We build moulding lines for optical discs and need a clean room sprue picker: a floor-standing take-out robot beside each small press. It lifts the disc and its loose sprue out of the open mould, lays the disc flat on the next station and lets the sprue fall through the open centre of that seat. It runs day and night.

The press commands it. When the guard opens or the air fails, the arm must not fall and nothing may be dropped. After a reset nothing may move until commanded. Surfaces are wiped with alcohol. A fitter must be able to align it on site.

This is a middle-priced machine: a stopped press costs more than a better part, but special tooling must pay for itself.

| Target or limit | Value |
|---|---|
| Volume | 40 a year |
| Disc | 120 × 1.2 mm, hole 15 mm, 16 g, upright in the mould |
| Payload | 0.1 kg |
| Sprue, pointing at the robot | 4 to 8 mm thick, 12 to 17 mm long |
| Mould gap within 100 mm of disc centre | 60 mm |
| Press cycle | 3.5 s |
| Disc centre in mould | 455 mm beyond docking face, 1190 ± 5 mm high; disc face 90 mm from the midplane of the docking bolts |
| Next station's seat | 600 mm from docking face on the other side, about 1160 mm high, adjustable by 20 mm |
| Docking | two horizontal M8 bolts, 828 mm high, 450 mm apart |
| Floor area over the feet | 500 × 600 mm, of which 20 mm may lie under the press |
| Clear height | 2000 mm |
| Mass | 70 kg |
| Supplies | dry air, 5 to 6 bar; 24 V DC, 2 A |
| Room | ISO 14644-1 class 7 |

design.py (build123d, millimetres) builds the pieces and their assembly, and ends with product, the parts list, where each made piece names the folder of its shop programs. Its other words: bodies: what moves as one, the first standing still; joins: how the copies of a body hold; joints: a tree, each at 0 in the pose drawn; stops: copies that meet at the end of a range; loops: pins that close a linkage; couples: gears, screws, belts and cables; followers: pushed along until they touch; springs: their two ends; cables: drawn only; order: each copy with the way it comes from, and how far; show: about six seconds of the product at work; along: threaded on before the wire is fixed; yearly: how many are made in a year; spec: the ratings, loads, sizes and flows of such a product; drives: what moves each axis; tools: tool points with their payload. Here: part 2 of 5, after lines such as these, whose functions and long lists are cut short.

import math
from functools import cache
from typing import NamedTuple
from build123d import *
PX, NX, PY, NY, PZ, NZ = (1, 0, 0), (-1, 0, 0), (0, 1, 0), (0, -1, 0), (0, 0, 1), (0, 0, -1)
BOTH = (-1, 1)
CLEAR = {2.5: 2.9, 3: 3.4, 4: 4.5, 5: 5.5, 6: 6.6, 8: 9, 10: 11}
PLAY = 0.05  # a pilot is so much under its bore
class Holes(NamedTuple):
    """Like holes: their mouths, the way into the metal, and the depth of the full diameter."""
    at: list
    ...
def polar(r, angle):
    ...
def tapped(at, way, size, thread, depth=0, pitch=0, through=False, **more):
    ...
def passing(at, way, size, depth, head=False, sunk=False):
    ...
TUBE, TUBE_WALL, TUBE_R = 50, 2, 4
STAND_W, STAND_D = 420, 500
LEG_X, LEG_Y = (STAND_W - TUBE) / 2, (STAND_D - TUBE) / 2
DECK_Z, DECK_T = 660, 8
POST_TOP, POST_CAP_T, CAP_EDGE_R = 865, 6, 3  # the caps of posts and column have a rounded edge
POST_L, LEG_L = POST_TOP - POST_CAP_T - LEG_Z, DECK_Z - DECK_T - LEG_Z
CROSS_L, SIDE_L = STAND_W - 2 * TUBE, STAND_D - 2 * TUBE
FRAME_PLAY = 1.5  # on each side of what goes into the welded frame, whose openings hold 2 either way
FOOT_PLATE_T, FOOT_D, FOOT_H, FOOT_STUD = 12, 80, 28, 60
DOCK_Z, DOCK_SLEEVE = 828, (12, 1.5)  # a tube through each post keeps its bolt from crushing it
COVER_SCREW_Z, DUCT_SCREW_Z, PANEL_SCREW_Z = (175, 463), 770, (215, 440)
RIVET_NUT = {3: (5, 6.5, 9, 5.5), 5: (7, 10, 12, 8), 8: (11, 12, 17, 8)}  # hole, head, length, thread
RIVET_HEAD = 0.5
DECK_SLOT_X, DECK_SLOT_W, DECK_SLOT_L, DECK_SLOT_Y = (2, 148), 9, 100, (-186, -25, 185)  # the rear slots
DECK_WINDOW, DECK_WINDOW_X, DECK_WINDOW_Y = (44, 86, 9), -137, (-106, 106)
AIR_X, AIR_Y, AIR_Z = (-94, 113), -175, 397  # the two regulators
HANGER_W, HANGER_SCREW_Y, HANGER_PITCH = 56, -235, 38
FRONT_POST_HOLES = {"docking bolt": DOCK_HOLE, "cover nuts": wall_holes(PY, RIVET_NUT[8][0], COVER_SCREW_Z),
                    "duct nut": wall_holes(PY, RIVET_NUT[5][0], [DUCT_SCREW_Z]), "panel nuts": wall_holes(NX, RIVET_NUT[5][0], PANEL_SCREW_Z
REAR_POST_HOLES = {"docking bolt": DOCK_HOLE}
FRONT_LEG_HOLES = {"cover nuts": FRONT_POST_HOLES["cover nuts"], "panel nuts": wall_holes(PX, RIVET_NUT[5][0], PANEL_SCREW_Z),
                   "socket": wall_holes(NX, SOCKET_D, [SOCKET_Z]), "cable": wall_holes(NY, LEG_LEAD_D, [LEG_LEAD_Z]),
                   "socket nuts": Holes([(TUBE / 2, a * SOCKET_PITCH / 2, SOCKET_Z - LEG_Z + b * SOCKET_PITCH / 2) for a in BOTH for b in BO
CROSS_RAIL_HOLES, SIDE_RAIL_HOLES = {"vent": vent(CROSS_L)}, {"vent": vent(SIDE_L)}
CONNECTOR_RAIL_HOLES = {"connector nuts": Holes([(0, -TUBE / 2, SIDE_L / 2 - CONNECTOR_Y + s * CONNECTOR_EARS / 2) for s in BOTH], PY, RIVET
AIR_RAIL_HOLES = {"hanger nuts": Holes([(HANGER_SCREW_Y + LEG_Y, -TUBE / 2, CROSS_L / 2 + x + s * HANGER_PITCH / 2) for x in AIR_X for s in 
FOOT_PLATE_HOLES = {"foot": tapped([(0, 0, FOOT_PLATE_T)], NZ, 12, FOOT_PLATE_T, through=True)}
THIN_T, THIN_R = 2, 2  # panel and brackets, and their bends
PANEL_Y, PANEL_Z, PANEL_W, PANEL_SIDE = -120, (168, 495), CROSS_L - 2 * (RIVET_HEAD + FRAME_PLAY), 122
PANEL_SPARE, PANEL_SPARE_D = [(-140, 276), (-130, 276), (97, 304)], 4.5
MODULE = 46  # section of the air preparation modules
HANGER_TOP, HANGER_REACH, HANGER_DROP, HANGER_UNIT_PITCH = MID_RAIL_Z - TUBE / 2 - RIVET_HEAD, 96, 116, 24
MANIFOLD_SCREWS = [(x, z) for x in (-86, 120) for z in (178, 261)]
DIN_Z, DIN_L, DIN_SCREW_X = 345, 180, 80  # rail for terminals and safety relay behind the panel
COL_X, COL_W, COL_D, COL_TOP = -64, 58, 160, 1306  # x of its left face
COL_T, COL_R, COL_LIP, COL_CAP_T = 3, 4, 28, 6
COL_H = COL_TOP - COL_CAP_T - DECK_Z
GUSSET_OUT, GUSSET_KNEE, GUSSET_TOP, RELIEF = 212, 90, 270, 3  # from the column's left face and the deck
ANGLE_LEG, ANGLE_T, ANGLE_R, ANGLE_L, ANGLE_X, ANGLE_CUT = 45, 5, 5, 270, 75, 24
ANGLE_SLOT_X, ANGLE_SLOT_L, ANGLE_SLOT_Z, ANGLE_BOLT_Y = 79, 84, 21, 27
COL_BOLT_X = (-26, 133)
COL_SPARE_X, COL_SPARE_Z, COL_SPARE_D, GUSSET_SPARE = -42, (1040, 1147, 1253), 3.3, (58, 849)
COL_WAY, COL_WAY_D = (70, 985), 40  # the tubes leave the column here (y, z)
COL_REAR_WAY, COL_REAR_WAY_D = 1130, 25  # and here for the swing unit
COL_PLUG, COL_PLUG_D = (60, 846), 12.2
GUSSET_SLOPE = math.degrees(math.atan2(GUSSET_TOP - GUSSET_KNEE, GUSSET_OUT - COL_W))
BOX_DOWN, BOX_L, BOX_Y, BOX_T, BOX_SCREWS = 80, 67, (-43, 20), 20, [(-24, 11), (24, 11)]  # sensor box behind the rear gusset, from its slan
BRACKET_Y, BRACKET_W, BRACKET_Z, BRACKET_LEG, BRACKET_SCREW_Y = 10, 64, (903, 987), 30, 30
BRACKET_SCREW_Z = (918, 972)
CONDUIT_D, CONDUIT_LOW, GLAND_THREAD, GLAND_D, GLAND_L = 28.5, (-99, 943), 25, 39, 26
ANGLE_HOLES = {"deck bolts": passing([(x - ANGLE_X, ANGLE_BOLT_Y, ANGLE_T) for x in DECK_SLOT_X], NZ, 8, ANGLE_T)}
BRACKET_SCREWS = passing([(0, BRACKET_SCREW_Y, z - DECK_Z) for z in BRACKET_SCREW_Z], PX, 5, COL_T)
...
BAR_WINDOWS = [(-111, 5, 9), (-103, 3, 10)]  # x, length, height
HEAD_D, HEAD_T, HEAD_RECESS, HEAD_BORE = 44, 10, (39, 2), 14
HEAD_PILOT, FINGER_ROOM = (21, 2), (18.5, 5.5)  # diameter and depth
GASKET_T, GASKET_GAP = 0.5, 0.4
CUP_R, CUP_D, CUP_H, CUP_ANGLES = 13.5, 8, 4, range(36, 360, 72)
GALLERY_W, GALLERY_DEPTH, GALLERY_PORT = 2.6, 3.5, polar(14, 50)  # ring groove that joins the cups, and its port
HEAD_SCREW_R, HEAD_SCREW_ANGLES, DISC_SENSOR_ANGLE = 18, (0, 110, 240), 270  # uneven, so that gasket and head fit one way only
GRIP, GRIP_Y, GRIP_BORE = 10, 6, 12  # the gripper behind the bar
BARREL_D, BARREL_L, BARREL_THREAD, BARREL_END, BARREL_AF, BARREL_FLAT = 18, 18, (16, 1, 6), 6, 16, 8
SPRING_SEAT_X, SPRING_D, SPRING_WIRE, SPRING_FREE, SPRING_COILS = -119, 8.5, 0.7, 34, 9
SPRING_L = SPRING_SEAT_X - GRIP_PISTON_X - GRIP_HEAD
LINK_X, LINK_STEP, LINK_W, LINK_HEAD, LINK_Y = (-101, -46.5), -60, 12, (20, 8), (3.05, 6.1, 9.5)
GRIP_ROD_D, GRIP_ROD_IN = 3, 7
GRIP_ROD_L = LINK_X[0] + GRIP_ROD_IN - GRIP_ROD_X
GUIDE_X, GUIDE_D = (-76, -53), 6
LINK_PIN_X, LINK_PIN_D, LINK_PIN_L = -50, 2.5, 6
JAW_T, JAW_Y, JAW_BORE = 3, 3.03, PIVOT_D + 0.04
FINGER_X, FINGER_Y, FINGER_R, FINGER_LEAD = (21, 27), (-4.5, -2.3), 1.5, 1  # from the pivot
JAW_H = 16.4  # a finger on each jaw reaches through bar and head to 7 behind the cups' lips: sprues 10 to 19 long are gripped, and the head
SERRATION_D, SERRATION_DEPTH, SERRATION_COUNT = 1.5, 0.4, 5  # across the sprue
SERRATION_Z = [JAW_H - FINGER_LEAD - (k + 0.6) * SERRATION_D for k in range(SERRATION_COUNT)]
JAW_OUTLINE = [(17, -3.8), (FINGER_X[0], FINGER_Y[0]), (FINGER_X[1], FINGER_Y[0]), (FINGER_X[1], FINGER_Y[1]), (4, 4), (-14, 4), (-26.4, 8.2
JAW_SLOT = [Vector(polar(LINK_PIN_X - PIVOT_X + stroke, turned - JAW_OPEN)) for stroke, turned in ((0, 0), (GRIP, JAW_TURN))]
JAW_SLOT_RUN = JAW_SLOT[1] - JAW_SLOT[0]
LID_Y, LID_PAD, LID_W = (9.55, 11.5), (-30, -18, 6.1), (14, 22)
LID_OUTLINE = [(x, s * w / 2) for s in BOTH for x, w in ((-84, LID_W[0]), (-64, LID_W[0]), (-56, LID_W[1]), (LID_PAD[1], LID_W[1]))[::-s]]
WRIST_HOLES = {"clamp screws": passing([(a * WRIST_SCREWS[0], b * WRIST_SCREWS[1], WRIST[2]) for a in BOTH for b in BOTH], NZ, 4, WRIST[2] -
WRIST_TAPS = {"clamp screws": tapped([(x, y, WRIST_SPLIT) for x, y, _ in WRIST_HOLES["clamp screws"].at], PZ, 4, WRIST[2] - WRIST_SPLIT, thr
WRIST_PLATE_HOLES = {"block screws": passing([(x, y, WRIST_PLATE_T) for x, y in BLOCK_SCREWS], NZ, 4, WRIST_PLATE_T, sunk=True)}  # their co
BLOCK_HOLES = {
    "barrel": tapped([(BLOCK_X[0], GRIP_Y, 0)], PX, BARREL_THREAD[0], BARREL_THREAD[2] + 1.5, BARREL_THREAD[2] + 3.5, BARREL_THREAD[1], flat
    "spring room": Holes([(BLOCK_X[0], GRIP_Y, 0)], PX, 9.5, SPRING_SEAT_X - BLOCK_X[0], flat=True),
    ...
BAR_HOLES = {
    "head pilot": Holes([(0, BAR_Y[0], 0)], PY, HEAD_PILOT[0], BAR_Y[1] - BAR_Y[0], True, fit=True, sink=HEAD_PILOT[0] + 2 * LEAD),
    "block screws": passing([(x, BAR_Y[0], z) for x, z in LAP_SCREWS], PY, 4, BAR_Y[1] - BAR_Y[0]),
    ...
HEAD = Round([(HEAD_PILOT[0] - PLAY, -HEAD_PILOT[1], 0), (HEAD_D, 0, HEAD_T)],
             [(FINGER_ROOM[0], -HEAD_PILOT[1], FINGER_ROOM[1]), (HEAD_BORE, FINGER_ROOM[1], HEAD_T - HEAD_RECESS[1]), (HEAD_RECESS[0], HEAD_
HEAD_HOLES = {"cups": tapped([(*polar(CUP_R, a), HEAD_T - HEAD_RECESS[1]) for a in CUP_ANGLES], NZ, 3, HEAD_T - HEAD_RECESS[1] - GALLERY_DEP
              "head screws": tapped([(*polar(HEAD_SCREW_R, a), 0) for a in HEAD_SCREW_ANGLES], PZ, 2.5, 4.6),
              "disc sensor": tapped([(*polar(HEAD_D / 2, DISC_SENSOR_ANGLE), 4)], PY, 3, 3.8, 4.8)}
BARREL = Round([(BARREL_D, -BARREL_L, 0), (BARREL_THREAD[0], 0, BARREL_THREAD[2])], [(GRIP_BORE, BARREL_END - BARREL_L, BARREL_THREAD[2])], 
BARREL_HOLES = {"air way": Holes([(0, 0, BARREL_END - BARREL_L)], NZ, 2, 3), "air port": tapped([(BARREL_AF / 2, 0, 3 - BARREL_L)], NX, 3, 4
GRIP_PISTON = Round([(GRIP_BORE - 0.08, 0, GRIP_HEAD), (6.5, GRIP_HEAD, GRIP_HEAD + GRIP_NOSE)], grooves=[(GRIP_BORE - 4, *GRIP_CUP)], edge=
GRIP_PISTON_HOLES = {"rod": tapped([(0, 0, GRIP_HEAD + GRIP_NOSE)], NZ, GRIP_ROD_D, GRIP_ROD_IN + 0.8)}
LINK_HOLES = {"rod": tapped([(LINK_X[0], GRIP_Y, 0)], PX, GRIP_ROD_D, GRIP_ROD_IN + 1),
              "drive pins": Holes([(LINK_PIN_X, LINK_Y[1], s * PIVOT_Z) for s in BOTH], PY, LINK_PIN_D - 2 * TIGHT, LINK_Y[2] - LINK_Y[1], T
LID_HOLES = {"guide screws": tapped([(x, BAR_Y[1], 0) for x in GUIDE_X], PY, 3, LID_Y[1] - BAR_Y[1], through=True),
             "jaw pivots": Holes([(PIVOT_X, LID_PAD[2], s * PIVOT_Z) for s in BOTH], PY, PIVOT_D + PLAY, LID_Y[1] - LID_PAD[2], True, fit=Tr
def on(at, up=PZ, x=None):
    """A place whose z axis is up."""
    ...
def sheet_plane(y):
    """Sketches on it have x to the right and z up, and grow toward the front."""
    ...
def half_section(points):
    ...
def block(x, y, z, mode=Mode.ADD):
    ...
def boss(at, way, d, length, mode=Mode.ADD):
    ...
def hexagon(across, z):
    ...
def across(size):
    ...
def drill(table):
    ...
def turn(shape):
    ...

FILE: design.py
def tooth_spaces(gear, z):
    """The spaces between involute teeth of 20 degrees; a tooth stands on +x."""
    base, root, tip = gear.radius * math.cos(math.radians(20)), gear.radius - 1.25 * gear.module, gear.radius + gear.module + 0.2
    involute = lambda r: math.tan(a := math.acos(min(base / r, 1))) - a
    half = lambda r: math.degrees((math.pi * gear.module + gear.backlash) / 4 / gear.radius - involute(gear.radius) + involute(r))
    with BuildSketch(Plane.XY.offset(z)) as spaces:
        with BuildSketch(mode=Mode.PRIVATE) as space:
            with BuildLine():
                for s in BOTH:
                    Spline(*[polar(r, s * half(r)) for r in (base + (tip - base) * f for f in (0, 0.1, 0.3, 0.6, 1))])
                Polyline(polar(base, half(base)), polar(root, half(base)), polar(root, -half(base)), polar(base, -half(base)))
                Line(polar(tip, half(tip)), polar(tip, -half(tip)))
            make_face()
        with PolarLocations(0, gear.teeth, 180 / gear.teeth):
            add(space.sketch)
    return spaces.sketch


def rack_spaces(gear, pitch_line, gaps):
    """The spaces of a rack whose teeth look toward -x."""
    half = lambda rise: (math.pi * gear.module + gear.backlash) / 4 + rise * math.tan(math.radians(20))
    with BuildSketch(Plane.XZ) as spaces:
        for z in gaps:
            Polygon(*[(-pitch_line - rise, z + s * half(rise)) for rise, s in ((-1.25 * gear.module, -1), (-1.25 * gear.module, 1), (gear.module, 1), (gear.module, -1))], align=None)
    return spaces.sketch


# ---- Stand
def square_tube(length, holes):
    with BuildPart() as tube:
        with BuildSketch():
            RectangleRounded(TUBE, TUBE, TUBE_R)
            RectangleRounded(TUBE - 2 * TUBE_WALL, TUBE - 2 * TUBE_WALL, TUBE_R - TUBE_WALL, mode=Mode.SUBTRACT)
        extrude(amount=length)
        drill(holes)
    return tube.part


def make_front_post():
    return square_tube(POST_L, FRONT_POST_HOLES)


def make_rear_post():
    return square_tube(POST_L, REAR_POST_HOLES)


def make_front_leg():
    return square_tube(LEG_L, FRONT_LEG_HOLES)


def make_rear_leg():
    return square_tube(LEG_L, {})


def make_cross_rail():
    return square_tube(CROSS_L, CROSS_RAIL_HOLES)


def make_air_rail():
    return square_tube(CROSS_L, AIR_RAIL_HOLES)


def make_side_rail():
    return square_tube(SIDE_L, SIDE_RAIL_HOLES)


def make_connector_rail():
    return square_tube(SIDE_L, CONNECTOR_RAIL_HOLES)


def make_docking_sleeve():
    with BuildPart() as sleeve:
        with BuildSketch():
            Circle(DOCK_SLEEVE[0] / 2)
            Circle(DOCK_SLEEVE[0] / 2 - DOCK_SLEEVE[1], mode=Mode.SUBTRACT)
        extrude(amount=TUBE)
    return sleeve.part


def make_post_cap():
    with BuildPart() as cap:
        with BuildSketch():
            RectangleRounded(TUBE - 1, TUBE - 1, TUBE_R)
        extrude(amount=POST_CAP_T)
        fillet(cap.edges().group_by(Axis.Z)[-1], CAP_EDGE_R)
    return cap.part


def make_foot_plate():
    with BuildPart() as plate:
        with BuildSketch():
            RectangleRounded(TUBE, TUBE, TUBE_R)
        extrude(amount=FOOT_PLATE_T)
        drill(FOOT_PLATE_HOLES)
    return plate.part


def make_deck():
    with BuildPart() as deck:
        with BuildSketch():
            RectangleRounded(STAND_W, STAND_D, TUBE_R)
            with Locations(*[(-LEG_X - TUBE / 2, s * (LEG_Y + TUBE / 2)) for s in BOTH]):  # notches for the posts: the deck goes down between them with play, and is pushed against them from the right
                RectangleRounded(2 * TUBE, 2 * (TUBE + FRAME_PLAY), 2, mode=Mode.SUBTRACT)
            with Locations(*[(x, y) for x in DECK_SLOT_X for y in DECK_SLOT_Y]):
                RectangleRounded(DECK_SLOT_W, DECK_SLOT_L, 3, mode=Mode.SUBTRACT)
            with Locations(*[(DECK_WINDOW_X, y) for y in DECK_WINDOW_Y]):
                RectangleRounded(*DECK_WINDOW, mode=Mode.SUBTRACT)
        extrude(amount=DECK_T)
    return deck.part


def bent_section(plane, wide, high, t, r):
    """A closed frame of sheet with four bends, about the plane's origin; each bent piece keeps a part of it."""
    with BuildSketch(plane) as frame:
        RectangleRounded(wide, high, r + t)
        RectangleRounded(wide - 2 * t, high - 2 * t, r, mode=Mode.SUBTRACT)
    return frame.sketch


def make_valve_panel():
    """The origin is on its front face, at floor level."""
    with BuildPart() as panel:
        extrude(bent_section(Plane((0, THIN_T - PANEL_SIDE, PANEL_Z[0])), PANEL_W, 2 * PANEL_SIDE, THIN_T, THIN_R), amount=PANEL_Z[1] - PANEL_Z[0])
        block(across(PANEL_W), (THIN_T - PANEL_SIDE, THIN_T), PANEL_Z, Mode.INTERSECT)
        drill({"side screws": Holes([(-PANEL_W / 2, -LEG_Y - PANEL_Y, z) for z in PANEL_SCREW_Z], PX, CLEAR[5], PANEL_W, True),
               "manifold": passing([(x, 0, z) for x, z in MANIFOLD_SCREWS], PY, 5, THIN_T),
               "spare": Holes([(x, 0, z) for x, z in PANEL_SPARE], PY, PANEL_SPARE_D, THIN_T, True),
               "rail": passing([(s * DIN_SCREW_X, 0, DIN_Z) for s in BOTH], PY, 4, THIN_T)})
    return panel.part


def make_hanger():
    """Hangs a regulator under the middle rail. The origin is on top, over the face that the regulator is screwed to."""
    with BuildPart() as hanger:
        extrude(bent_section(Plane.YZ.shift_origin((0, THIN_T - HANGER_REACH, -HANGER_DROP)), 2 * HANGER_REACH, 2 * HANGER_DROP, THIN_T, THIN_R), amount=HANGER_W / 2, both=True)
        block(across(HANGER_W), (THIN_T - HANGER_REACH, THIN_T), (-HANGER_DROP, 0), Mode.INTERSECT)
        drill({"rail": Holes([(s * HANGER_PITCH / 2, HANGER_SCREW_Y - AIR_Y - MODULE / 2, 0) for s in BOTH], NZ, CLEAR[5], THIN_T, True),
               "regulator": passing([(s * HANGER_UNIT_PITCH / 2, 0, AIR_Z - HANGER_TOP) for s in BOTH], PY, 5, THIN_T)})
    return hanger.part


# ---- Column. Its origin is the front left corner, on the deck
RELIEF_X = COL_W - COL_T - COL_R - COL_T / 2
GUSSET = [(RELIEF_X - RELIEF, 0), (GUSSET_OUT, 0), (GUSSET_OUT, GUSSET_KNEE), (COL_W, GUSSET_TOP), (RELIEF_X - RELIEF, GUSSET_TOP)]
BOX_SEAT = on((COL_W, COL_D, GUSSET_TOP), PY) * Rot(0, 0, GUSSET_SLOPE) * Pos(BOX_DOWN, 0, 0)
CLAMP_SLOTS = [(CLAMP_Y, SWING_Z + s * CLAMP_Z + CLAMP_RISE - CLAMP_TRAVEL / 2 - DECK_Z) for s in BOTH]


def column_half(front):
    """A side with its gusset, one whole wall and a lip for the other half's wall."""
    y = 0 if front else COL_D - COL_T
    seams = [(-1, SEAM_Y), (COL_W / 2, SEAM_Y), (COL_W / 2, COL_LIP), (GUSSET_OUT + 1, COL_LIP)]
    edge = -1 if front else COL_D + 1
    with BuildPart() as half:
        extrude(bent_section(Plane((COL_W / 2, COL_D / 2, 0)), COL_W, COL_D, COL_T, COL_R), amount=COL_H)
        block((RELIEF_X, COL_W), (0, COL_D), (0, GUSSET_TOP + RELIEF), Mode.SUBTRACT)
        with BuildSketch(sheet_plane(y + COL_T)):
            Polygon(*GUSSET, align=None)
        extrude(amount=COL_T)
        boss((RELIEF_X, y, GUSSET_TOP + RELIEF / 2), PY, RELIEF, COL_T, Mode.SUBTRACT)
        with BuildSketch():
            Polygon(*seams, (GUSSET_OUT + 1, edge), (-1, edge), align=None)
        extrude(amount=COL_H, dir=PZ, mode=Mode.INTERSECT)
        drill({"angle bolts": passing([(x - COL_X, y, ANGLE_SLOT_Z) for x in COL_BOLT_X], PY, 8, COL_T)})
        wide = CLEAR[10] if front else SLEEVE_D + 1  # the sleeves pass the right wall and clamp the left one
        with BuildSketch(Plane.YZ.offset(0 if front else COL_W - COL_T)):
            with Locations(*CLAMP_SLOTS):
                SlotCenterToCenter(CLAMP_TRAVEL, wide, 90)
        extrude(amount=COL_T, mode=Mode.SUBTRACT)
        if front:
            spare = [(COL_SPARE_X, z) for z in COL_SPARE_Z] + [GUSSET_SPARE]
            drill({"spare": Holes([(x - COL_X, 0, z - DECK_Z) for x, z in spare], PY, COL_SPARE_D, COL_T, True), "bracket": BRACKET_SCREWS,
                   "tubes": Holes([(0, COL_WAY[0], COL_WAY[1] - DECK_Z)], PX, COL_WAY_D, COL_T, True),
                   "plug": Holes([(0, COL_PLUG[0], COL_PLUG[1] - DECK_Z)], PX, COL_PLUG_D, COL_T, True)})
        else:
            drill({"tubes": Holes([(COL_W / 2, y, COL_REAR_WAY - DECK_Z)], PY, COL_REAR_WAY_D, COL_T, True),
                   "sensor box": passing([(BOX_SEAT * Pos(at)).position for at in BOX_SCREWS], NY, 4, COL_T)})
    return half.part


def make_column_front():
    return column_half(True)


def make_column_rear():
    return column_half(False)


def make_column_cap():
    """Closes the column; the height screw hangs in its ear."""
    with BuildPart() as cap:
        with BuildSketch() as outline:
            with Locations((COL_W / 2, COL_D / 2)):
                RectangleRounded(COL_W - 1, COL_D - 1, COL_R + COL_T - 0.5)
            SlotCenterPoint((0, LIFT_Y), (LIFT_X - COL_X, LIFT_Y), 2 * EAR_R)
            fillet([v for v in outline.vertices() if abs(abs(v.Y - LIFT_Y) - EAR_R) < 0.01 and v.X > 0], COL_R)
        extrude(amount=COL_CAP_T)
        fillet(cap.edges().group_by(Axis.Z)[-1], CAP_EDGE_R)
        boss((LIFT_X - COL_X, LIFT_Y, 0), PZ, CLEAR[10], COL_CAP_T, Mode.SUBTRACT)
    return cap.part


def make_column_angle():
    """Slides on the deck along y; the column slides in its slots along x."""
    with BuildPart() as angle:
        extrude(bent_section(Plane.YZ.shift_origin((0, ANGLE_LEG, ANGLE_LEG)), 2 * ANGLE_LEG, 2 * ANGLE_LEG, ANGLE_T, ANGLE_R), amount=ANGLE_L / 2, both=True)
        with BuildSketch(sheet_plane(ANGLE_LEG)):
            Polygon(*[(s * x, z) for s in BOTH for x, z in ((ANGLE_L / 2, 0), (ANGLE_L / 2, ANGLE_LEG - ANGLE_CUT), (ANGLE_L / 2 - ANGLE_CUT, ANGLE_LEG))[::s]], align=None)
            with Locations(*[(s * ANGLE_SLOT_X, ANGLE_SLOT_Z) for s in BOTH]):
                SlotOverall(ANGLE_SLOT_L, CLEAR[8], mode=Mode.SUBTRACT)
        extrude(amount=ANGLE_LEG, dir=NY, mode=Mode.INTERSECT)
        drill(ANGLE_HOLES)
    return angle.part


def make_conduit_bracket():
    """The origin is its outer corner at the column, at floor level."""
    with BuildPart() as bracket:
        extrude(bent_section(Plane((-BRACKET_W, BRACKET_LEG, BRACKET_Z[0])), 2 * BRACKET_W, 2 * BRACKET_LEG, THIN_T, THIN_R), amount=BRACKET_Z[1] - BRACKET_Z[0])
        block((-BRACKET_W, 0), (0, BRACKET_LEG), BRACKET_Z, Mode.INTERSECT)
        drill({"gland": Holes([(CONDUIT_LOW[0] - COL_X, 0, CONDUIT_LOW[1])], PY, GLAND_THREAD + 0.5, THIN_T, True),
               "screws": passing([(0, BRACKET_SCREW_Y - BRACKET_Y, z) for z in BRACKET_SCREW_Z], NX, 5, THIN_T)})
    return bracket.part


def plain_round(shape, holes=None):
    with BuildPart() as piece:
        turn(shape)
        drill(holes or {})
    return piece.part


def make_clamp_sleeve():
    return plain_round(CLAMP_SLEEVE, CLAMP_SLEEVE_HOLES)


# ---- Strip slide and swing unit
def make_mounting_plate():
    with BuildPart() as plate:
        block((0, MOUNT_T), (0, MOUNT_D), across(2 * MOUNT_HALF))
        with BuildSketch(Plane.YZ):
            with Locations(*[(RAIL_POCKET_Y, z) for z in RAIL_POCKET_Z]):
                RectangleRounded(*RAIL_POCKET, POCKET_R)
            with Locations((RAIL_POCKET_Y, 0)):
                RectangleRounded(*LIGHT_POCKET, POCKET_R)
        extrude(amount=RAIL_POCKET_DEPTH, mode=Mode.SUBTRACT)
        block((MOUNT_T - SEAM_ROOM[1], MOUNT_T), (SEAM_Y - SEAM_ROOM[0], MOUNT_D), across(2 * MOUNT_HALF), Mode.SUBTRACT)
        drill(MOUNT_HOLES)
    return plate.part


def make_strip_bracket():
    with BuildPart() as bracket:
        with BuildSketch(sheet_plane(STRIP_BRACKET[1])) as outline:
            with Locations((BRACKET_FOOT, 0)):
                Rectangle(STRIP_BRACKET[0] + BRACKET_FOOT, STRIP_BRACKET[2], align=(Align.MAX, Align.CENTER))
            chamfer(outline.vertices().group_by(Axis.X)[0], 8)
        extrude(amount=STRIP_BRACKET[1])
        drill(STRIP_BRACKET_HOLES)
    return bracket.part


BODY_OUTLINE = [(x, s * z) for s in BOTH for x, z in ((BODY_X[0], BODY_SHORT), (BODY_STEP, BODY_SHORT), (BODY_STEP, BODY_LONG), (BODY_X[1], BODY_LONG))[::-s]]


def rail_bed():
    with BuildSketch(sheet_plane(BODY_D)) as bed:
        with Locations((BED_X, 0)):
            Rectangle(BODY_X[1] - BED_X, 2 * BED_HALF, align=(Align.MIN, Align.CENTER))
    return bed.sketch


def rail_grooves():
    """They run out at the rear; in front their round ends lie before the rails."""
    with BuildSketch(Plane.YZ.offset(RAIL_X)) as grooves:
        with Locations(*[(RAIL_Y + POCKET_R / 2, s * RAIL_Z) for s in BOTH]):
            RectangleRounded(RAIL_L + 3 * POCKET_R + 1, RAIL_W + PLAY, POCKET_R)
    return grooves.sketch


def make_swing_body():
    with BuildPart() as body:
        with BuildSketch(sheet_plane(0)):
            Polygon(*BODY_OUTLINE, align=None)
        extrude(amount=BODY_D, dir=PY)
        chamfer(body.edges().group_by(Axis.Y)[0], BODY_EDGE)
        extrude(rail_bed(), amount=BED_END - BODY_D, dir=PY)
        extrude(rail_grooves(), amount=RAIL_SEAT, dir=PX, mode=Mode.SUBTRACT)
        drill(SWING_BODY_HOLES)
        boss((0, FRONT_BEARING_Y, 0), NY, BORE_CLIP[0], BORE_CLIP[1], Mode.SUBTRACT)
    return body.part


def end_cap(x, y, t, bore, holes):
    """Closes a bore: a pilot with an O-ring groove round it, a stop and an air port."""
    with BuildPart() as cap:
        block(x, y, (0, t))
        boss((0, 0, 0), PZ, bore + SEAL_ROOM, SEAL_DEPTH, Mode.SUBTRACT)
        boss((0, 0, SEAL_DEPTH), NZ, bore - PLAY, SEAL_DEPTH + CAP_PILOT)
        chamfer(cap.edges().group_by(Axis.Z)[0], 0.3)
        drill(holes)
    return cap.part


def make_stop_cap_top():
    return end_cap(OUTER_CAP_X, CAP_Y, CAP_T, BORE_D, OUTER_CAP_HOLES)


def make_stop_cap_bottom():
    return mirror(make_stop_cap_top(), Plane.YZ)


def make_damper_cap_top():
    return end_cap(INNER_CAP_X, CAP_Y, CAP_T, BORE_D, INNER_CAP_HOLES)


def make_damper_cap_bottom():
    return mirror(make_damper_cap_top(), Plane.YZ)


def make_side_plate():
    with BuildPart() as plate:
        with BuildSketch():
            RectangleRounded(BODY_D, 2 * BODY_SHORT, 1, align=(Align.MIN, Align.CENTER))
            with Locations(*SIDE_SCREWS):
                Circle(CLEAR[4] / 2, mode=Mode.SUBTRACT)
        extrude(amount=SIDE_PLATE_T)
    return plate.part


def make_swing_pinion():
    with BuildPart() as pinion:
        turn(SWING_PINION)
        extrude(tooth_spaces(SWING_GEAR, PINION_TEETH_Z[0]), amount=PINION_FACE, dir=PZ, mode=Mode.SUBTRACT)
        with BuildSketch(Plane.YZ.offset(SHAFT_D / 2 - KEY[2])):
            with Locations((0, KEY_Z)):
                SlotOverall(KEY[1], KEY[0], 90)
        extrude(amount=KEY[2], mode=Mode.SUBTRACT)
        drill(SWING_PINION_HOLES)
    return pinion.part


def round_rack(shape, gear, pitch_line, gaps, holes):
    d, low, high = max(shape.outside)
    with BuildPart() as rack:
        turn(shape)
        block((-d, -pitch_line - gear.module), across(d), (low, high), Mode.SUBTRACT)
        extrude(rack_spaces(gear, pitch_line, gaps), amount=d, both=True, mode=Mode.SUBTRACT)
        drill(holes)
    return rack.part


def make_swing_rack():
    return round_rack(SWING_RACK, SWING_GEAR, RACK_PITCH_LINE, RACK_GAPS, SWING_RACK_HOLES)


def make_swing_piston():
    return plain_round(SWING_PISTON, SWING_PISTON_HOLES)


def make_support_ring():
    return plain_round(SUPPORT_RING)


# ---- Arm
def make_hub():
    with BuildPart() as hub:
        turn(HUB)
        block((0, SHAFT_D / 2 + KEY[3]), across(KEY[0]), (0, HUB_SEAT), Mode.SUBTRACT)
        boss((-HUB_D / 2, 0, HUB_AXIS), PX, ARM_D, HUB_D, Mode.SUBTRACT)
        drill(HUB_HOLES)
    return hub.part


def make_hub_disc():
    return plain_round(HUB_DISC, HUB_DISC_HOLES)


def make_hub_cap():
    with BuildPart() as cap:
        turn(HUB_CAP)
        boss((-HUB_D / 2, 0, 0), PX, ARM_D, HUB_D, Mode.SUBTRACT)
        drill(HUB_CAP_HOLES)
        boss((0, 0, 0), PZ, 3, HUB_CAP_T, Mode.SUBTRACT)
    return cap.part


def make_arm_tube():
    return plain_round(ARM_TUBE, ARM_TUBE_HOLES)

def make_roll_shaft():
    with BuildPart() as shaft:
        turn(ROLL_SHAFT)
        block(across(DRIVE_SLOT_W), across(ARM_D), (ROLL_SHAFT_ENDS[0], ROLL_SHAFT_ENDS[0] + DRIVE_SLOT), Mode.SUBTRACT)
    return shaft.part


def make_conduit_clamp():
    with BuildPart() as clamp:
        with BuildSketch(Plane.YZ.offset(SADDLE_L[0])):
            RectangleRounded(SADDLE_D, SADDLE_H, 2)
        extrude(amount=SADDLE_L[1] - SADDLE_L[0])
        drill(SADDLE_HOLES)
    return clamp.part


def make_arm_bracket():
    with BuildPart() as bracket:
        with BuildSketch():
            with Locations((0, -SADDLE_H / 2)):
                Rectangle(ARM_BRACKET_W, SADDLE_H / 2 + CONDUIT_UP, align=(Align.CENTER, Align.MIN))
            with Locations((0, CONDUIT_UP)):
                Circle(ARM_BRACKET_W / 2)
                Circle(GLAND_THREAD / 2 + 0.25, mode=Mode.SUBTRACT)
            with GridLocations(1, 2 * SADDLE_SCREW_Z, 1, 2):
                Circle(CLEAR[4] / 2, mode=Mode.SUBTRACT)
        extrude(amount=ARM_BRACKET_T)
    return bracket.part


FLANGE_OUTLINE = [(y, s * z) for s in BOTH for y, z in ((ROLL_Y[0], FLANGE_NOSE), (ROLL_Y[0] + FLANGE_HALF - FLANGE_NOSE, FLANGE_HALF), (ROLL_Y[1], FLANGE_HALF), (-ROLL_Y[0], FLANGE_NOSE))[::-s]]


def make_tail_flange():
    with BuildPart() as flange:
        with BuildSketch(Plane.YZ):
            Polygon(*FLANGE_OUTLINE, align=None)
        extrude(amount=FLANGE_T, dir=PX)
        boss((0, 0, 0), PX, *FLANGE_BOSS)
        drill(FLANGE_HOLES)
    return flange.part


def make_roll_body():
    with BuildPart() as body:
        block(across(ROLL_W), ROLL_Y, across(2 * ROLL_HALF))
        with BuildSketch(sheet_plane(ROLL_Y[0])):  # bed of the two switches
            SlotOverall(SWITCH_BED_L, SWITCH[0] + 0.1, 90)
        extrude(amount=-SWITCH[1] - SWITCH_PAD_ROOM, mode=Mode.SUBTRACT)
        drill(ROLL_BODY_HOLES)
    return body.part


def make_roll_cap():
    return end_cap(across(ROLL_CAP[0]), across(ROLL_CAP[1]), ROLL_CAP[2], ROLL_BORE, ROLL_CAP_HOLES)


def make_roll_cover():
    with BuildPart() as cover:
        block((-COVER_T, 0), COVER_Y, across(2 * COVER_HALF))
        fillet(cover.edges().filter_by(Axis.X), 2)
        boss((0, 0, 0), PX, ROLL_ROOM - PLAY, COVER_PILOT)
        chamfer(cover.edges().group_by(Axis.X)[-1], 0.3)
        drill(COVER_HOLES)
    return cover.part


def make_roll_pinion():
    with BuildPart() as pinion:
        turn(ROLL_PINION)
        extrude(tooth_spaces(ROLL_GEAR, ROLL_TEETH_Z[0]), amount=ROLL_TEETH_Z[1] - ROLL_TEETH_Z[0], dir=PZ, mode=Mode.SUBTRACT)
        drill(ROLL_PINION_HOLES)
    return pinion.part


def make_roll_rack():
    return round_rack(ROLL_RACK, ROLL_GEAR, ROLL_PITCH_LINE, ROLL_GAPS, ROLL_RACK_HOLES)


def make_roll_guide_ring():
    return plain_round(ROLL_RING)


def make_roll_piston():
    return plain_round(ROLL_PISTON, ROLL_PISTON_HOLES)


def make_switch_pad():
    with BuildPart() as pad:
        with BuildSketch():
            SlotOverall(SWITCH_BED_L - 1, SWITCH[0] - 0.5, 90)
        extrude(amount=SWITCH_PAD_T)
    return pad.part


def make_switch_clamp():
    with BuildPart() as clamp:
        with BuildSketch():
            RectangleRounded(*SWITCH_CLAMP, 2)
            with GridLocations(2 * SWITCH_SCREW_X, 1, 2, 1):
                Circle(CLEAR[3] / 2, mode=Mode.SUBTRACT)
        extrude(amount=THIN_T)
    return clamp.part


# ---- Wrist and head
def half_clamp(holes):
    with BuildPart() as half:
        block(across(WRIST[0]), across(WRIST[1]), (WRIST_SPLIT, WRIST[2]))
        boss((-WRIST[0] / 2, 0, 0), PX, SHAFT_NOSE_D, WRIST[0], Mode.SUBTRACT)
        drill(holes)
    return half.part


def make_wrist_clamp():
    return half_clamp(WRIST_TAPS)


def make_wrist_cap():
    return half_clamp(WRIST_HOLES)


def make_wrist_plate():
    start = WRIST_X - WRIST[0] / 2 - REACH
    with BuildPart() as plate:
        with BuildSketch():
            with Locations(((start + WRIST_PLATE_END) / 2, HEAD_LEAD)):
                RectangleRounded(WRIST_PLATE_END - start, WRIST[1] + 2, 2)
            with Locations(*[(x + WRIST_X - REACH, y + HEAD_LEAD) for x, y, _ in WRIST_HOLES["clamp screws"].at]):
                Circle(CLEAR[4] / 2, mode=Mode.SUBTRACT)
            with Locations((VACUUM_PORT[0] + 5, VACUUM_PORT[1])):  # the vacuum elbow stands in this notch
                SlotCenterToCenter(10, 10.5, mode=Mode.SUBTRACT)
        extrude(amount=WRIST_PLATE_T)
        drill(WRIST_PLATE_HOLES)
    return plate.part


def make_end_block():
    with BuildPart() as end:
        block(BLOCK_X, BLOCK_Y, BLOCK_Z)
        block((BLOCK_LAP, BLOCK_X[1]), (BLOCK_Y[0], BAR_Y[1]), BLOCK_Z, Mode.SUBTRACT)
        drill(BLOCK_HOLES)
    return end.part


def bar_pocket():
    with BuildSketch(sheet_plane(BAR_Y[0])) as pocket:
        with Locations(((BAR_POCKET[0] + BAR_POCKET[1]) / 2, 0)):
            RectangleRounded(BAR_POCKET[1] - BAR_POCKET[0], BAR_POCKET[2], BAR_POCKET[4])
    return pocket.sketch


def make_bar():
    with BuildPart() as bar:
        with BuildSketch(sheet_plane(BAR_Y[1])) as outline:
            with Locations((BLOCK_LAP, 0)):
                Rectangle(-BLOCK_LAP, BAR_W, align=(Align.MIN, Align.CENTER))
                Rectangle(BAR_ROOT[1] - BLOCK_LAP, BAR_ROOT[0], align=(Align.MIN, Align.CENTER))
            Circle(HEAD_D / 2)
            fillet([v for v in outline.vertices() if abs(abs(v.Y) - BAR_W / 2) < 0.01], 2.7)
            for x, length, height in BAR_WINDOWS:
                with Locations((x, 0)):
                    RectangleRounded(length, height, 1.4, mode=Mode.SUBTRACT)
        extrude(amount=BAR_Y[1] - BAR_Y[0])
        extrude(bar_pocket(), amount=BAR_POCKET[3], dir=PY, mode=Mode.SUBTRACT)
        drill(BAR_HOLES)
    return bar.part


def make_head():
    with BuildPart() as head:
        turn(HEAD)
        with BuildSketch():
            Circle(CUP_R + GALLERY_W / 2)
            Circle(CUP_R - GALLERY_W / 2, mode=Mode.SUBTRACT)
        extrude(amount=GALLERY_DEPTH, mode=Mode.SUBTRACT)
        drill(HEAD_HOLES)
    return head.part


def make_head_gasket():
    with BuildPart() as gasket:
        with BuildSketch():
            Circle(HEAD_D / 2 - 0.5)
            Circle(HEAD_PILOT[0] / 2 + 0.5, mode=Mode.SUBTRACT)
            with Locations(*[polar(HEAD_SCREW_R, a) for a in HEAD_SCREW_ANGLES], GALLERY_PORT):
                Circle(CLEAR[2.5] / 2, mode=Mode.SUBTRACT)
        extrude(amount=GASKET_T)
    return gasket.part


def make_grip_barrel():
    with BuildPart() as barrel:
        turn(BARREL)
        for s in BOTH:
            block((s * BARREL_AF / 2, s * BARREL_D), across(BARREL_D), (-BARREL_L, BARREL_FLAT - BARREL_L), Mode.SUBTRACT)
        drill(BARREL_HOLES)
    return barrel.part


def make_grip_piston():
    return plain_round(GRIP_PISTON, GRIP_PISTON_HOLES)


def make_grip_rod():
    with BuildPart() as rod:
        boss((0, 0, 0), PZ, GRIP_ROD_D, GRIP_ROD_L)
        chamfer(rod.edges().filter_by(GeomType.CIRCLE), 0.3)
    return rod.part


def make_grip_spring():
    with BuildPart() as spring:
        boss((0, 0, 0), PZ, SPRING_D, SPRING_L)
        boss((0, 0, 0), PZ, SPRING_D - 2 * SPRING_WIRE, SPRING_L, Mode.SUBTRACT)
    return spring.part


LINK_OUTLINE = [(x, s * w / 2) for s in BOTH for x, w in ((LINK_X[0], LINK_W), (LINK_X[1] - LINK_HEAD[1] - 4, LINK_W), (LINK_X[1] - LINK_HEAD[1], LINK_HEAD[0]), (LINK_X[1], LINK_HEAD[0]))[::-s]]


def make_grip_link():
    """Slides on the two posts of the gripper cover; its two pins turn the jaws."""
    with BuildPart() as link:
        with BuildSketch(sheet_plane(LINK_Y[2])):
            Polygon(*LINK_OUTLINE, align=None)
            with Locations(*[(x - GRIP / 2, 0) for x in GUIDE_X]):
                SlotCenterToCenter(GRIP, GUIDE_D + 0.1, mode=Mode.SUBTRACT)
        extrude(amount=LINK_Y[2] - LINK_Y[0], dir=NY)
        block((LINK_STEP, LINK_X[1]), LINK_Y[:2], across(LINK_HEAD[0]), Mode.SUBTRACT)
        drill(LINK_HOLES)
    return link.part


def make_jaw():
    """The upper jaw, drawn with its gripping face along x. Its finger stands up along z."""
    with BuildPart() as jaw:
        with BuildSketch() as outline:
            Polygon(*JAW_OUTLINE, align=None)
            fillet(outline.vertices().sort_by(Axis.X)[:2], 2)
            Circle(JAW_BORE / 2, mode=Mode.SUBTRACT)
            with Locations(JAW_SLOT[0] + JAW_SLOT_RUN / 2):
                SlotCenterToCenter(JAW_SLOT_RUN.length + 0.8, LINK_PIN_D + 0.1, math.degrees(math.atan2(JAW_SLOT_RUN.Y, JAW_SLOT_RUN.X)), mode=Mode.SUBTRACT)
        extrude(amount=JAW_T)
        with BuildSketch(Plane.XY.offset(JAW_T)) as finger:
            with Locations((FINGER_X[0], FINGER_Y[0])):
                Rectangle(FINGER_X[1] - FINGER_X[0], FINGER_Y[1] - FINGER_Y[0], align=(Align.MIN, Align.MIN))
            fillet(finger.vertices().group_by(Axis.Y)[-1], FINGER_R)
        extrude(amount=JAW_H - JAW_T)
        with BuildSketch(Plane.YZ.offset(FINGER_X[0])):
            Polygon((FINGER_Y[0], JAW_H - FINGER_LEAD), (FINGER_Y[0] + FINGER_LEAD, JAW_H), (FINGER_Y[0], JAW_H), align=None)
            with Locations(*[(FINGER_Y[0] + SERRATION_DEPTH - SERRATION_D / 2, z) for z in SERRATION_Z]):
                Circle(SERRATION_D / 2)
        extrude(amount=FINGER_X[1] - FINGER_X[0], dir=PX, mode=Mode.SUBTRACT)
    return jaw.part


def make_lower_jaw():
    return mirror(make_jaw(), Plane.XZ)


def make_gripper_cover():
    with BuildPart() as cover:
        with BuildSketch(sheet_plane(LID_Y[1])):
            Polygon(*LID_OUTLINE, align=None)
        extrude(amount=LID_Y[1] - LID_Y[0], dir=NY)
        block(LID_PAD[:2], (LID_PAD[2], LID_Y[0]), across(LID_W[1]))
        for x in GUIDE_X:
            boss((x, BAR_Y[1], 0), PY, GUIDE_D, LID_Y[0] - BAR_Y[1])
        drill(LID_HOLES)
    return cover.part


# ---- Standard parts
SOCKET_HEAD = {3: (5.5, 2.5), 4: (7, 3), 5: (8.5, 4), 6: (10, 5), 8: (13, 6), 10: (16, 8)}  # head, key
BUTTON_HEAD = {3: (5.7, 1.65, 2), 4: (7.6, 2.2, 2.5), 5: (9.5, 2.75, 3), 8: (14, 4.4, 5)}  # head, height, key
HEXAGON = {4: (7, 2.8, 3.2), 5: (8, 3.5, 4.7), 8: (13, 5.3, 6.8), 10: (16, 6.4, 8.4), 12: (18, 7.5, 10.8)}  # across flats, head, nut
LARGE_WASHER = (3.2, 9, 0.8)
WASHER = {5: (5.3, 10, 1), 8: (8.4, 16, 1.6), 10: (10.5, 20, 2)}


def shank(d, length):
    tip = min(0.12 * d, 0.6)
    return [(0, -length), (d / 2 - tip, -length), (d / 2, tip - length)]


@cache
def socket_screw(d, length):
    head, key = SOCKET_HEAD[d]
    with BuildPart() as screw:
        revolve(half_section([*shank(d, length), (d / 2, 0), (head / 2, 0), (head / 2, 0.9 * d), (head / 2 - 0.08 * d, d), (0, d)]), Axis.Z)
        extrude(hexagon(key, d), amount=-0.55 * d, mode=Mode.SUBTRACT)
    return screw.part


@cache
def button_screw(d, length):
    head, high, key = BUTTON_HEAD[d]
    with BuildPart() as screw:
        with BuildSketch(Plane.XZ):
            with BuildLine():
                Polyline((0.2 * head, high), (0, high), *shank(d, length), (d / 2, 0), (head / 2, 0), (head / 2, 0.15 * high))
                RadiusArc((head / 2, 0.15 * high), (0.2 * head, high), -0.6 * head)
            make_face()
        revolve(axis=Axis.Z)
        extrude(hexagon(key, high), amount=-0.6 * high, mode=Mode.SUBTRACT)
    return screw.part


@cache
def sunk_screw(d, length):
    with BuildPart() as screw:
        revolve(half_section([*shank(d, length), (d / 2, -0.62 * d), (1.12 * d, 0), (0, 0)]), Axis.Z)
        extrude(hexagon(0.6 * d, 0), amount=-0.44 * d, mode=Mode.SUBTRACT)
    return screw.part


@cache
def set_screw(d, length, socket=True):
    with BuildPart() as screw:
        revolve(half_section([*shank(d, length), (d / 2, 0), (0, 0)]), Axis.Z)
        if socket:
            extrude(hexagon(d / 2, 0), amount=-d / 2, mode=Mode.SUBTRACT)
    return screw.part


def crowned_hexagon(flats, high):
    with BuildPart() as head:
        extrude(hexagon(flats, 0), amount=high)
        revolve(half_section([(0, 0), (0.49 * flats, 0), (0.6 * flats, 0.08 * flats), (0.6 * flats, high - 0.08 * flats), (0.49 * flats, high), (0, high)]), Axis.Z, mode=Mode.INTERSECT)
    return head.part


@cache
def hexagon_bolt(d, length):
    with BuildPart() as bolt:
        add(crowned_hexagon(*HEXAGON[d][:2]))
        revolve(half_section([*shank(d, length), (d / 2, 0), (0, 0)]), Axis.Z)
    return bolt.part


@cache
def nut(d, flats=0, high=0):
    with BuildPart() as piece:
        add(crowned_hexagon(flats or HEXAGON[d][0], high or HEXAGON[d][2]))
        boss((0, 0, 0), PZ, d, 20, Mode.SUBTRACT)
    return piece.part


@cache
def ring(bore, outside, high, edge=0):
    with BuildPart() as piece:
        boss((0, 0, 0), PZ, outside, high)
        boss((0, 0, 0), PZ, bore, high, Mode.SUBTRACT)
        if edge:
            chamfer(piece.edges().filter_by(GeomType.CIRCLE), edge)
    return piece.part


def inner_ring(bearing):  # all bearings are sealed (2RS); balls, cage and seals count to the outer ring
    return ring(bearing[0], bearing[3], bearing[2], 0.3)


def outer_ring(bearing):
    return ring(bearing[3] + 0.2, bearing[1], bearing[2], 0.3)


@cache
def dowel(d, length, edge=0.3):
    with BuildPart() as pin:
        boss((0, 0, 0), PZ, d, length)
        chamfer(pin.edges().filter_by(GeomType.CIRCLE), edge)
    return pin.part


@cache
def o_ring(bore, cord=SEAL_CORD):
    with BuildPart() as seal:
        Torus((bore + cord) / 2, cord / 2)
    return seal.part


@cache
def u_cup(bore, seat, high):
    """Piston seal, its lips toward +z, drawn free: they press on the bore and on the groove."""
    a, b, lip = seat / 2, bore / 2, 0.05 * (bore - seat)
    with BuildPart() as seal:
        revolve(half_section([(a, 0), (b - lip, 0), (b + lip, high), (b - 2 * lip, high), ((a + b) / 2, 0.45 * high), (a + 2 * lip, high), (a - lip / 2, high)]), Axis.Z)
    return seal.part


@cache
def rivet_nut(d):  # drawn without its knurl and the bulge that setting raises behind the wall
    hole, head, length, thread = RIVET_NUT[d]
    with BuildPart() as piece:
        revolve(half_section([(d / 2 + 0.4, RIVET_HEAD), (head / 2, RIVET_HEAD), (head / 2, 0), (hole / 2, 0), (hole / 2, RIVET_HEAD - length),
                              (d / 2, RIVET_HEAD - length), (d / 2, RIVET_HEAD - length + thread), (d / 2 + 0.4, RIVET_HEAD - length + thread)]), Axis.Z)
    return piece.part


def make_wave_washer():
    """Three waves, at its working height."""
    bore, outside, t, high = WAVE_WASHER
    rim = lambda d: Edge.make_spline([(*polar(d / 2, a), (high - t) / 2 * (1 + math.cos(math.radians(3 * a)))) for a in range(0, 360, 10)], periodic=True)
    with BuildPart() as washer:
        extrude(Face.make_surface_from_curves(rim(bore), rim(outside)), amount=t, dir=PZ)
    return washer.part


def make_shaft_circlip():
    r = SHAFT_CLIP[0] / 2
    with BuildPart() as clip:
        with BuildSketch():
            with Locations((0, 0.5)):
                Circle(r + 2.1)
            with Locations((-3.8, -r - 1.4), (3.8, -r - 1.4)):
                Circle(2)
                Circle(1, mode=Mode.SUBTRACT)
            Circle(r, mode=Mode.SUBTRACT)
            Rectangle(3.5, 2 * r, align=(Align.CENTER, Align.MAX), mode=Mode.SUBTRACT)
        extrude(amount=SHAFT_CLIP[2])
    return clip.part


def make_bore_circlip():
    r = BORE_CLIP[0] / 2
    with BuildPart() as clip:
        with BuildSketch():
            Circle(r)
            with Locations((0, -0.9)):
                Circle(r - 3.5, mode=Mode.SUBTRACT)
            with Locations((-6.4, 4.6 - r), (6.4, 4.6 - r)):
                Circle(2.7)
                Circle(1.25, mode=Mode.SUBTRACT)
            Rectangle(7.3, 2 * r, align=(Align.CENTER, Align.MAX), mode=Mode.SUBTRACT)
        extrude(amount=BORE_CLIP[2])
    return clip.part


def make_key():
    with BuildPart() as key:
        with BuildSketch():
            SlotOverall(KEY[1], KEY[0])
        extrude(amount=KEY[0])
        chamfer(key.edges().group_by(Axis.Z)[0] + key.edges().group_by(Axis.Z)[-1], 0.3)
    return key.part


def make_foot_stud():
    with BuildPart() as stud:
        extrude(hexagon(17, 0), amount=-7)
        revolve(half_section([(0, -19), (8, -19), (8, -11), (5, -7), (6, 0), (6, FOOT_STUD - 1), (5, FOOT_STUD), (0, FOOT_STUD)]), Axis.Z)
    return stud.part


def make_foot_base():
    with BuildPart() as base:
        revolve(half_section([(0, -FOOT_H), (FOOT_D / 2, -FOOT_H), (FOOT_D / 2, 6 - FOOT_H), (20, -9), (8, -9), (8, -19), (0, -19)]), Axis.Z)
        fillet(base.edges().filter_by(GeomType.CIRCLE).group_by(SortBy.RADIUS)[-1], 2)
    return base.part


# ---- Bought units of the axes
def rail_section(length, play):
    w, h = RAIL_W / 2 + play, RAIL_H + play
    side = [(w, -play), (w, 5.6), (w - 1, 6.6), (w - 1, 7.4), (w, 8.4), (w, h)]
    with BuildPart() as bar:
        with BuildSketch(Plane.YZ):
            Polygon(*side, *[(-y, z) for y, z in side[::-1]], align=None)
        extrude(amount=length / 2, both=True)
    return bar.part


def make_rail():
    with BuildPart() as rail:
        add(rail_section(RAIL_L, 0))
        drill({"screws": Holes([(x, 0, RAIL_H) for x in RAIL_SCREWS], NZ, 3.5, RAIL_H, True, head=(6, RAIL_SINK))})
    return rail.part


CARRIAGE_INLETS = {f"{side} inlet": tapped([(INLET_ALONG, s * (CARRIAGE[1] - 1) / 2, INLET_H)], (0, -s, 0), 3, 4.5, through=True)
                   for side, s in zip(("lower", "upper"), BOTH)}  # the one that isn't used stays unpierced
CARRIAGE_TAPS = {"screws": tapped([(a * CARRIAGE_SCREWS[0] / 2, b * CARRIAGE_SCREWS[1] / 2, CARRIAGE[2]) for a in BOTH for b in BOTH], NZ, 3, 4, through=True), **CARRIAGE_INLETS}


def make_carriage():
    with BuildPart() as carriage:
        block(across(CARRIAGE_BLOCK), across(CARRIAGE[1]), (4, CARRIAGE[2]))
        block(across(CARRIAGE[0]), across(CARRIAGE[1] - 1), (4, CARRIAGE[2] - 0.5))
        add(rail_section(CARRIAGE[0], 0.1), mode=Mode.SUBTRACT)
        drill(CARRIAGE_TAPS)
    return carriage.part


def make_carriage_nipple():
    """Funnel type, for a needle nozzle."""
    with BuildPart() as nipple:
        extrude(hexagon(4, 0), amount=3.5)
        boss((0, 0, 0), NZ, 3, 3)
        drill({"funnel": Holes([(0, 0, 3.5)], NZ, 1, 6.5, True, sink=3)})
    return nipple.part


NIPPLE_D, NIPPLE_THREAD, NIPPLE_AF, NIPPLE_BODY, NIPPLE_HEAD, NIPPLE_H = 6, 5.5, 7, 3, 6.5, 7.5  # cone type, DIN 71412 A


def make_gear_nipple():
    with BuildPart() as nipple:
        boss((0, 0, 0), NZ, NIPPLE_D, NIPPLE_THREAD)
        chamfer(nipple.edges().group_by(Axis.Z)[0], 0.6)
        with BuildSketch():
            RegularPolygon(NIPPLE_AF / 2, 6, major_radius=False, rotation=30)
        extrude(amount=NIPPLE_BODY)
        head = [(0, 0), (3, 0), (2.45, 1.4), (2.45, 2.8), (NIPPLE_HEAD / 2, 3.8), (NIPPLE_HEAD / 2, 4.9), (1.6, NIPPLE_H), (0, NIPPLE_H)]
        revolve(half_section([(r, NIPPLE_BODY + z) for r, z in head]), Axis.Z)
        boss((0, 0, NIPPLE_BODY + NIPPLE_H), NZ, 2, 0.5, Mode.SUBTRACT)
        with Locations((0, 0, NIPPLE_BODY + NIPPLE_H - 0.9)):
            Sphere(0.9)  # the ball that closes it
        boss((0, 0, -NIPPLE_THREAD), PZ, 2.5, NIPPLE_THREAD + NIPPLE_BODY, Mode.SUBTRACT)
    return nipple.part


CYLINDER_SCREWS = passing([(a * CYLINDER_PITCH / 2, b * CYLINDER_PITCH / 2, -CYLINDER[1]) for a in BOTH for b in BOTH], PZ, 4, CYLINDER[1])  # to ISO 21287, bore 20
CYLINDER_TAPS = {"ports": tapped([(-CYLINDER[0] / 2, 0, z) for z in (-CYLINDER_PORT, CYLINDER_PORT - CYLINDER[1])], PX, 5, 4.5, through=True)}
REED, REED_Z, SWITCH_PLUG = (5, 4.5, 22), (-38, -24), 22
ROD_OUT = MOUNT_D + STRIP_BRACKET[1] - BED_END - JOINT_L
ROD_TAP = {"joint": tapped([(0, 0, ROD_OUT)], NZ, 6, 12, through=True)}


def make_strip_cylinder():
    """The origin is on its front face; the rod comes out at +z."""
    with BuildPart() as body:
        with BuildSketch():
            RectangleRounded(CYLINDER[0], CYLINDER[0], 3.5)
        extrude(amount=-CYLINDER[1])
        for s in BOTH:
            block(across(REED[0]), (s * CYLINDER[0] / 2, s * (CYLINDER[0] / 2 - REED[1])), (-12, 12 - CYLINDER[1]), Mode.SUBTRACT)
        boss((0, 0, 0), NZ, CYLINDER_ROD + 0.2, CYLINDER[1] - 12, Mode.SUBTRACT)
        drill({"screws": CYLINDER_SCREWS, **CYLINDER_TAPS})
    return body.part


def make_strip_rod():
    with BuildPart() as rod:
        boss((0, 0, ROD_OUT), NZ, CYLINDER_ROD, CYLINDER[1] - 7)
        drill(ROD_TAP)
    return rod.part


def make_floating_joint():
    with BuildPart() as joint:
        extrude(hexagon(10, 0), amount=JOINT_L)
        boss((0, 0, -9), PZ, 6, JOINT_L + 18)
    return joint.part


@cache
def slim_switch(wide, high, length):
    with BuildPart() as switch:
        with BuildSketch():
            SlotOverall(length, wide, 90)
        extrude(amount=high)
    return switch.part


def make_switch_plug():
    with BuildPart() as plug:
        revolve(half_section([(0, 0), (3.3, 0), (3.3, 8), (3.8, 8), (3.8, 15), (2.4, SWITCH_PLUG), (0, SWITCH_PLUG)]), Axis.Z)
    return plug.part


STOP_NUT, STOP_SENSOR = (17, 4), (16, 24, 7, 34)


def stop_screw(top):
    """Stop screw: its anvil is at z = 0, and a switch screws on its outer end."""
    with BuildPart() as screw:
        revolve(half_section([(0, 0), (4.5, 0), (4.5, 2), (6, 3), (6, top - STOP_AT), (4, top - STOP_AT), (4, top - STOP_AT + 8), (0, top - STOP_AT + 8)]), Axis.Z)
    return screw.part


def make_stop_switch():
    d, high, tail_d, tail = STOP_SENSOR
    with BuildPart() as switch:
        extrude(hexagon(d - 2, 0), amount=high)
        boss((0, 0, high), PZ, d - 5, 8)
        boss((0, 0, high), PZ, tail_d, tail)
        boss((0, 0, 0), PZ, 8, 10, Mode.SUBTRACT)
    return switch.part


DAMPER_L, DAMPER_SLEEVE_L = DAMPER_TOP - STOP_AT - DAMPER_SPARE, DAMPER_TOP - BODY_LONG - CAP_T


def make_damper():
    """Threaded from end to end, so that it follows the stop screw's setting. Its nose is at z = 0, a little behind the piston's stop."""
    with BuildPart() as body:
        revolve(half_section([(4.1, 0), (7, 0), (7, DAMPER_L), (0, DAMPER_L), (0, 20), (4.1, 20)]), Axis.Z)
        extrude(hexagon(8, DAMPER_L), amount=6)
    return body.part


def make_damper_plunger():
    return dowel(8, DAMPER_STROKE + 13, 0.5)


CHECK_PORTS, CHECK_MOUTH = [(x, z) for z in (17, 0, -17) for x in (-8, 8)], 6  # the inlets are in the middle

def make_check_valve():
    with BuildPart() as valve:
        block(across(CHECK_SIZE[0]), (0, CHECK_SIZE[1]), across(CHECK_SIZE[2]))
        fillet(valve.edges().filter_by(Axis.Y), 3)
        for x, z in CHECK_PORTS:
            boss((x, CHECK_SIZE[1], z), PY, 9.5, CHECK_MOUTH)
            boss((x, CHECK_SIZE[1] + CHECK_MOUTH, z), NY, 4.2, 12, Mode.SUBTRACT)
        for x, _ in CHECK_PORTS[:2]:  # the release buttons, one for each row
            boss((x, CHECK_SIZE[1] / 2, CHECK_SIZE[2] / 2), PZ, 6, 4)
        drill({"screws": passing([(0, CHECK_SIZE[1], s * CHECK_SCREW_Z) for s in BOTH], NY, 4, CHECK_SIZE[1])})
    return valve.part


class Fitting(NamedTuple):
    thread: float
    stud: float
    flats: float
    body: float
    high: float  # of the tube's axis; of the mouth if it is straight
    reach: float
    tube: float
    head: float = 0  # of a banjo bolt


ELBOW, SLIM_STRAIGHT = Fitting(5, 4, 8, 9.5, 11, 17, 4), Fitting(5, 4, 8, 9.5, 24, 0, 4)
SHORT_ELBOW = Fitting(5, 4, 8, 9.5, 14, 9, 4)
WIDE_ELBOW, STRAIGHT = Fitting(5, 4, 8, 10.5, 11, 19, 6), Fitting(5, 4, 9, 10.5, 36, 0, 6)
BIG_ELBOW, BIG_STRAIGHT = Fitting(9.73, 6, 12, 14, 20, 24, 8, 4), Fitting(9.73, 6, 11, 12, 22, 0, 6)
MINI_ELBOW, MINI_STRAIGHT = Fitting(3, 3, 4.5, 5, 4.2, 7, 3), Fitting(3, 3, 4.5, 4.6, 7, 0, 3)


@cache
def fitting(f, needles=False):
    """Tube fitting: the stud points to -z; the tube leaves along +x, or along +z if it is straight. Of a flow control's two needles, one meters the air in and the other out."""
    with BuildPart() as piece:
        boss((0, 0, 0), NZ, f.thread, f.stud)
        extrude(hexagon(f.flats, 0), amount=0.3 * f.flats)
        boss((0, 0, 0.3 * f.flats), PZ, f.body, f.high - 0.3 * f.flats + (0.55 * f.body if f.reach else 0))
        mouth, way = ((f.reach, 0, f.high), NX) if f.reach else ((0, 0, f.high), NZ)
        if f.reach:
            boss(mouth, way, 0.94 * f.body, f.reach)
        if needles:
            for z, out in ((f.high, PZ), (f.high, NX)) if f.reach else ((0.3 * f.high, PX), (0.6 * f.high, PX)):
                boss((0, 0, z), out, 5, 0.55 * f.body + 6)
        if f.head:
            extrude(hexagon(f.flats, f.high + 0.55 * f.body), amount=f.head)
        boss(mouth, way, f.tube + 0.2, f.reach or f.high - 3, Mode.SUBTRACT)
        boss((0, 0, -f.stud), PZ, 0.45 * f.thread, f.stud + f.high, Mode.SUBTRACT)
    return piece.part


def make_vacuum_cup():
    with BuildPart() as cup:
        revolve(half_section([(0.6, -3), (1.5, -3), (1.5, 0), (2.6, 0), (2.6, 2), (1.9, 2.8), (CUP_D / 2, CUP_H - 0.3), (CUP_D / 2, CUP_H), (2.6, CUP_H), (0.6, 3)]), Axis.Z)
    return cup.part
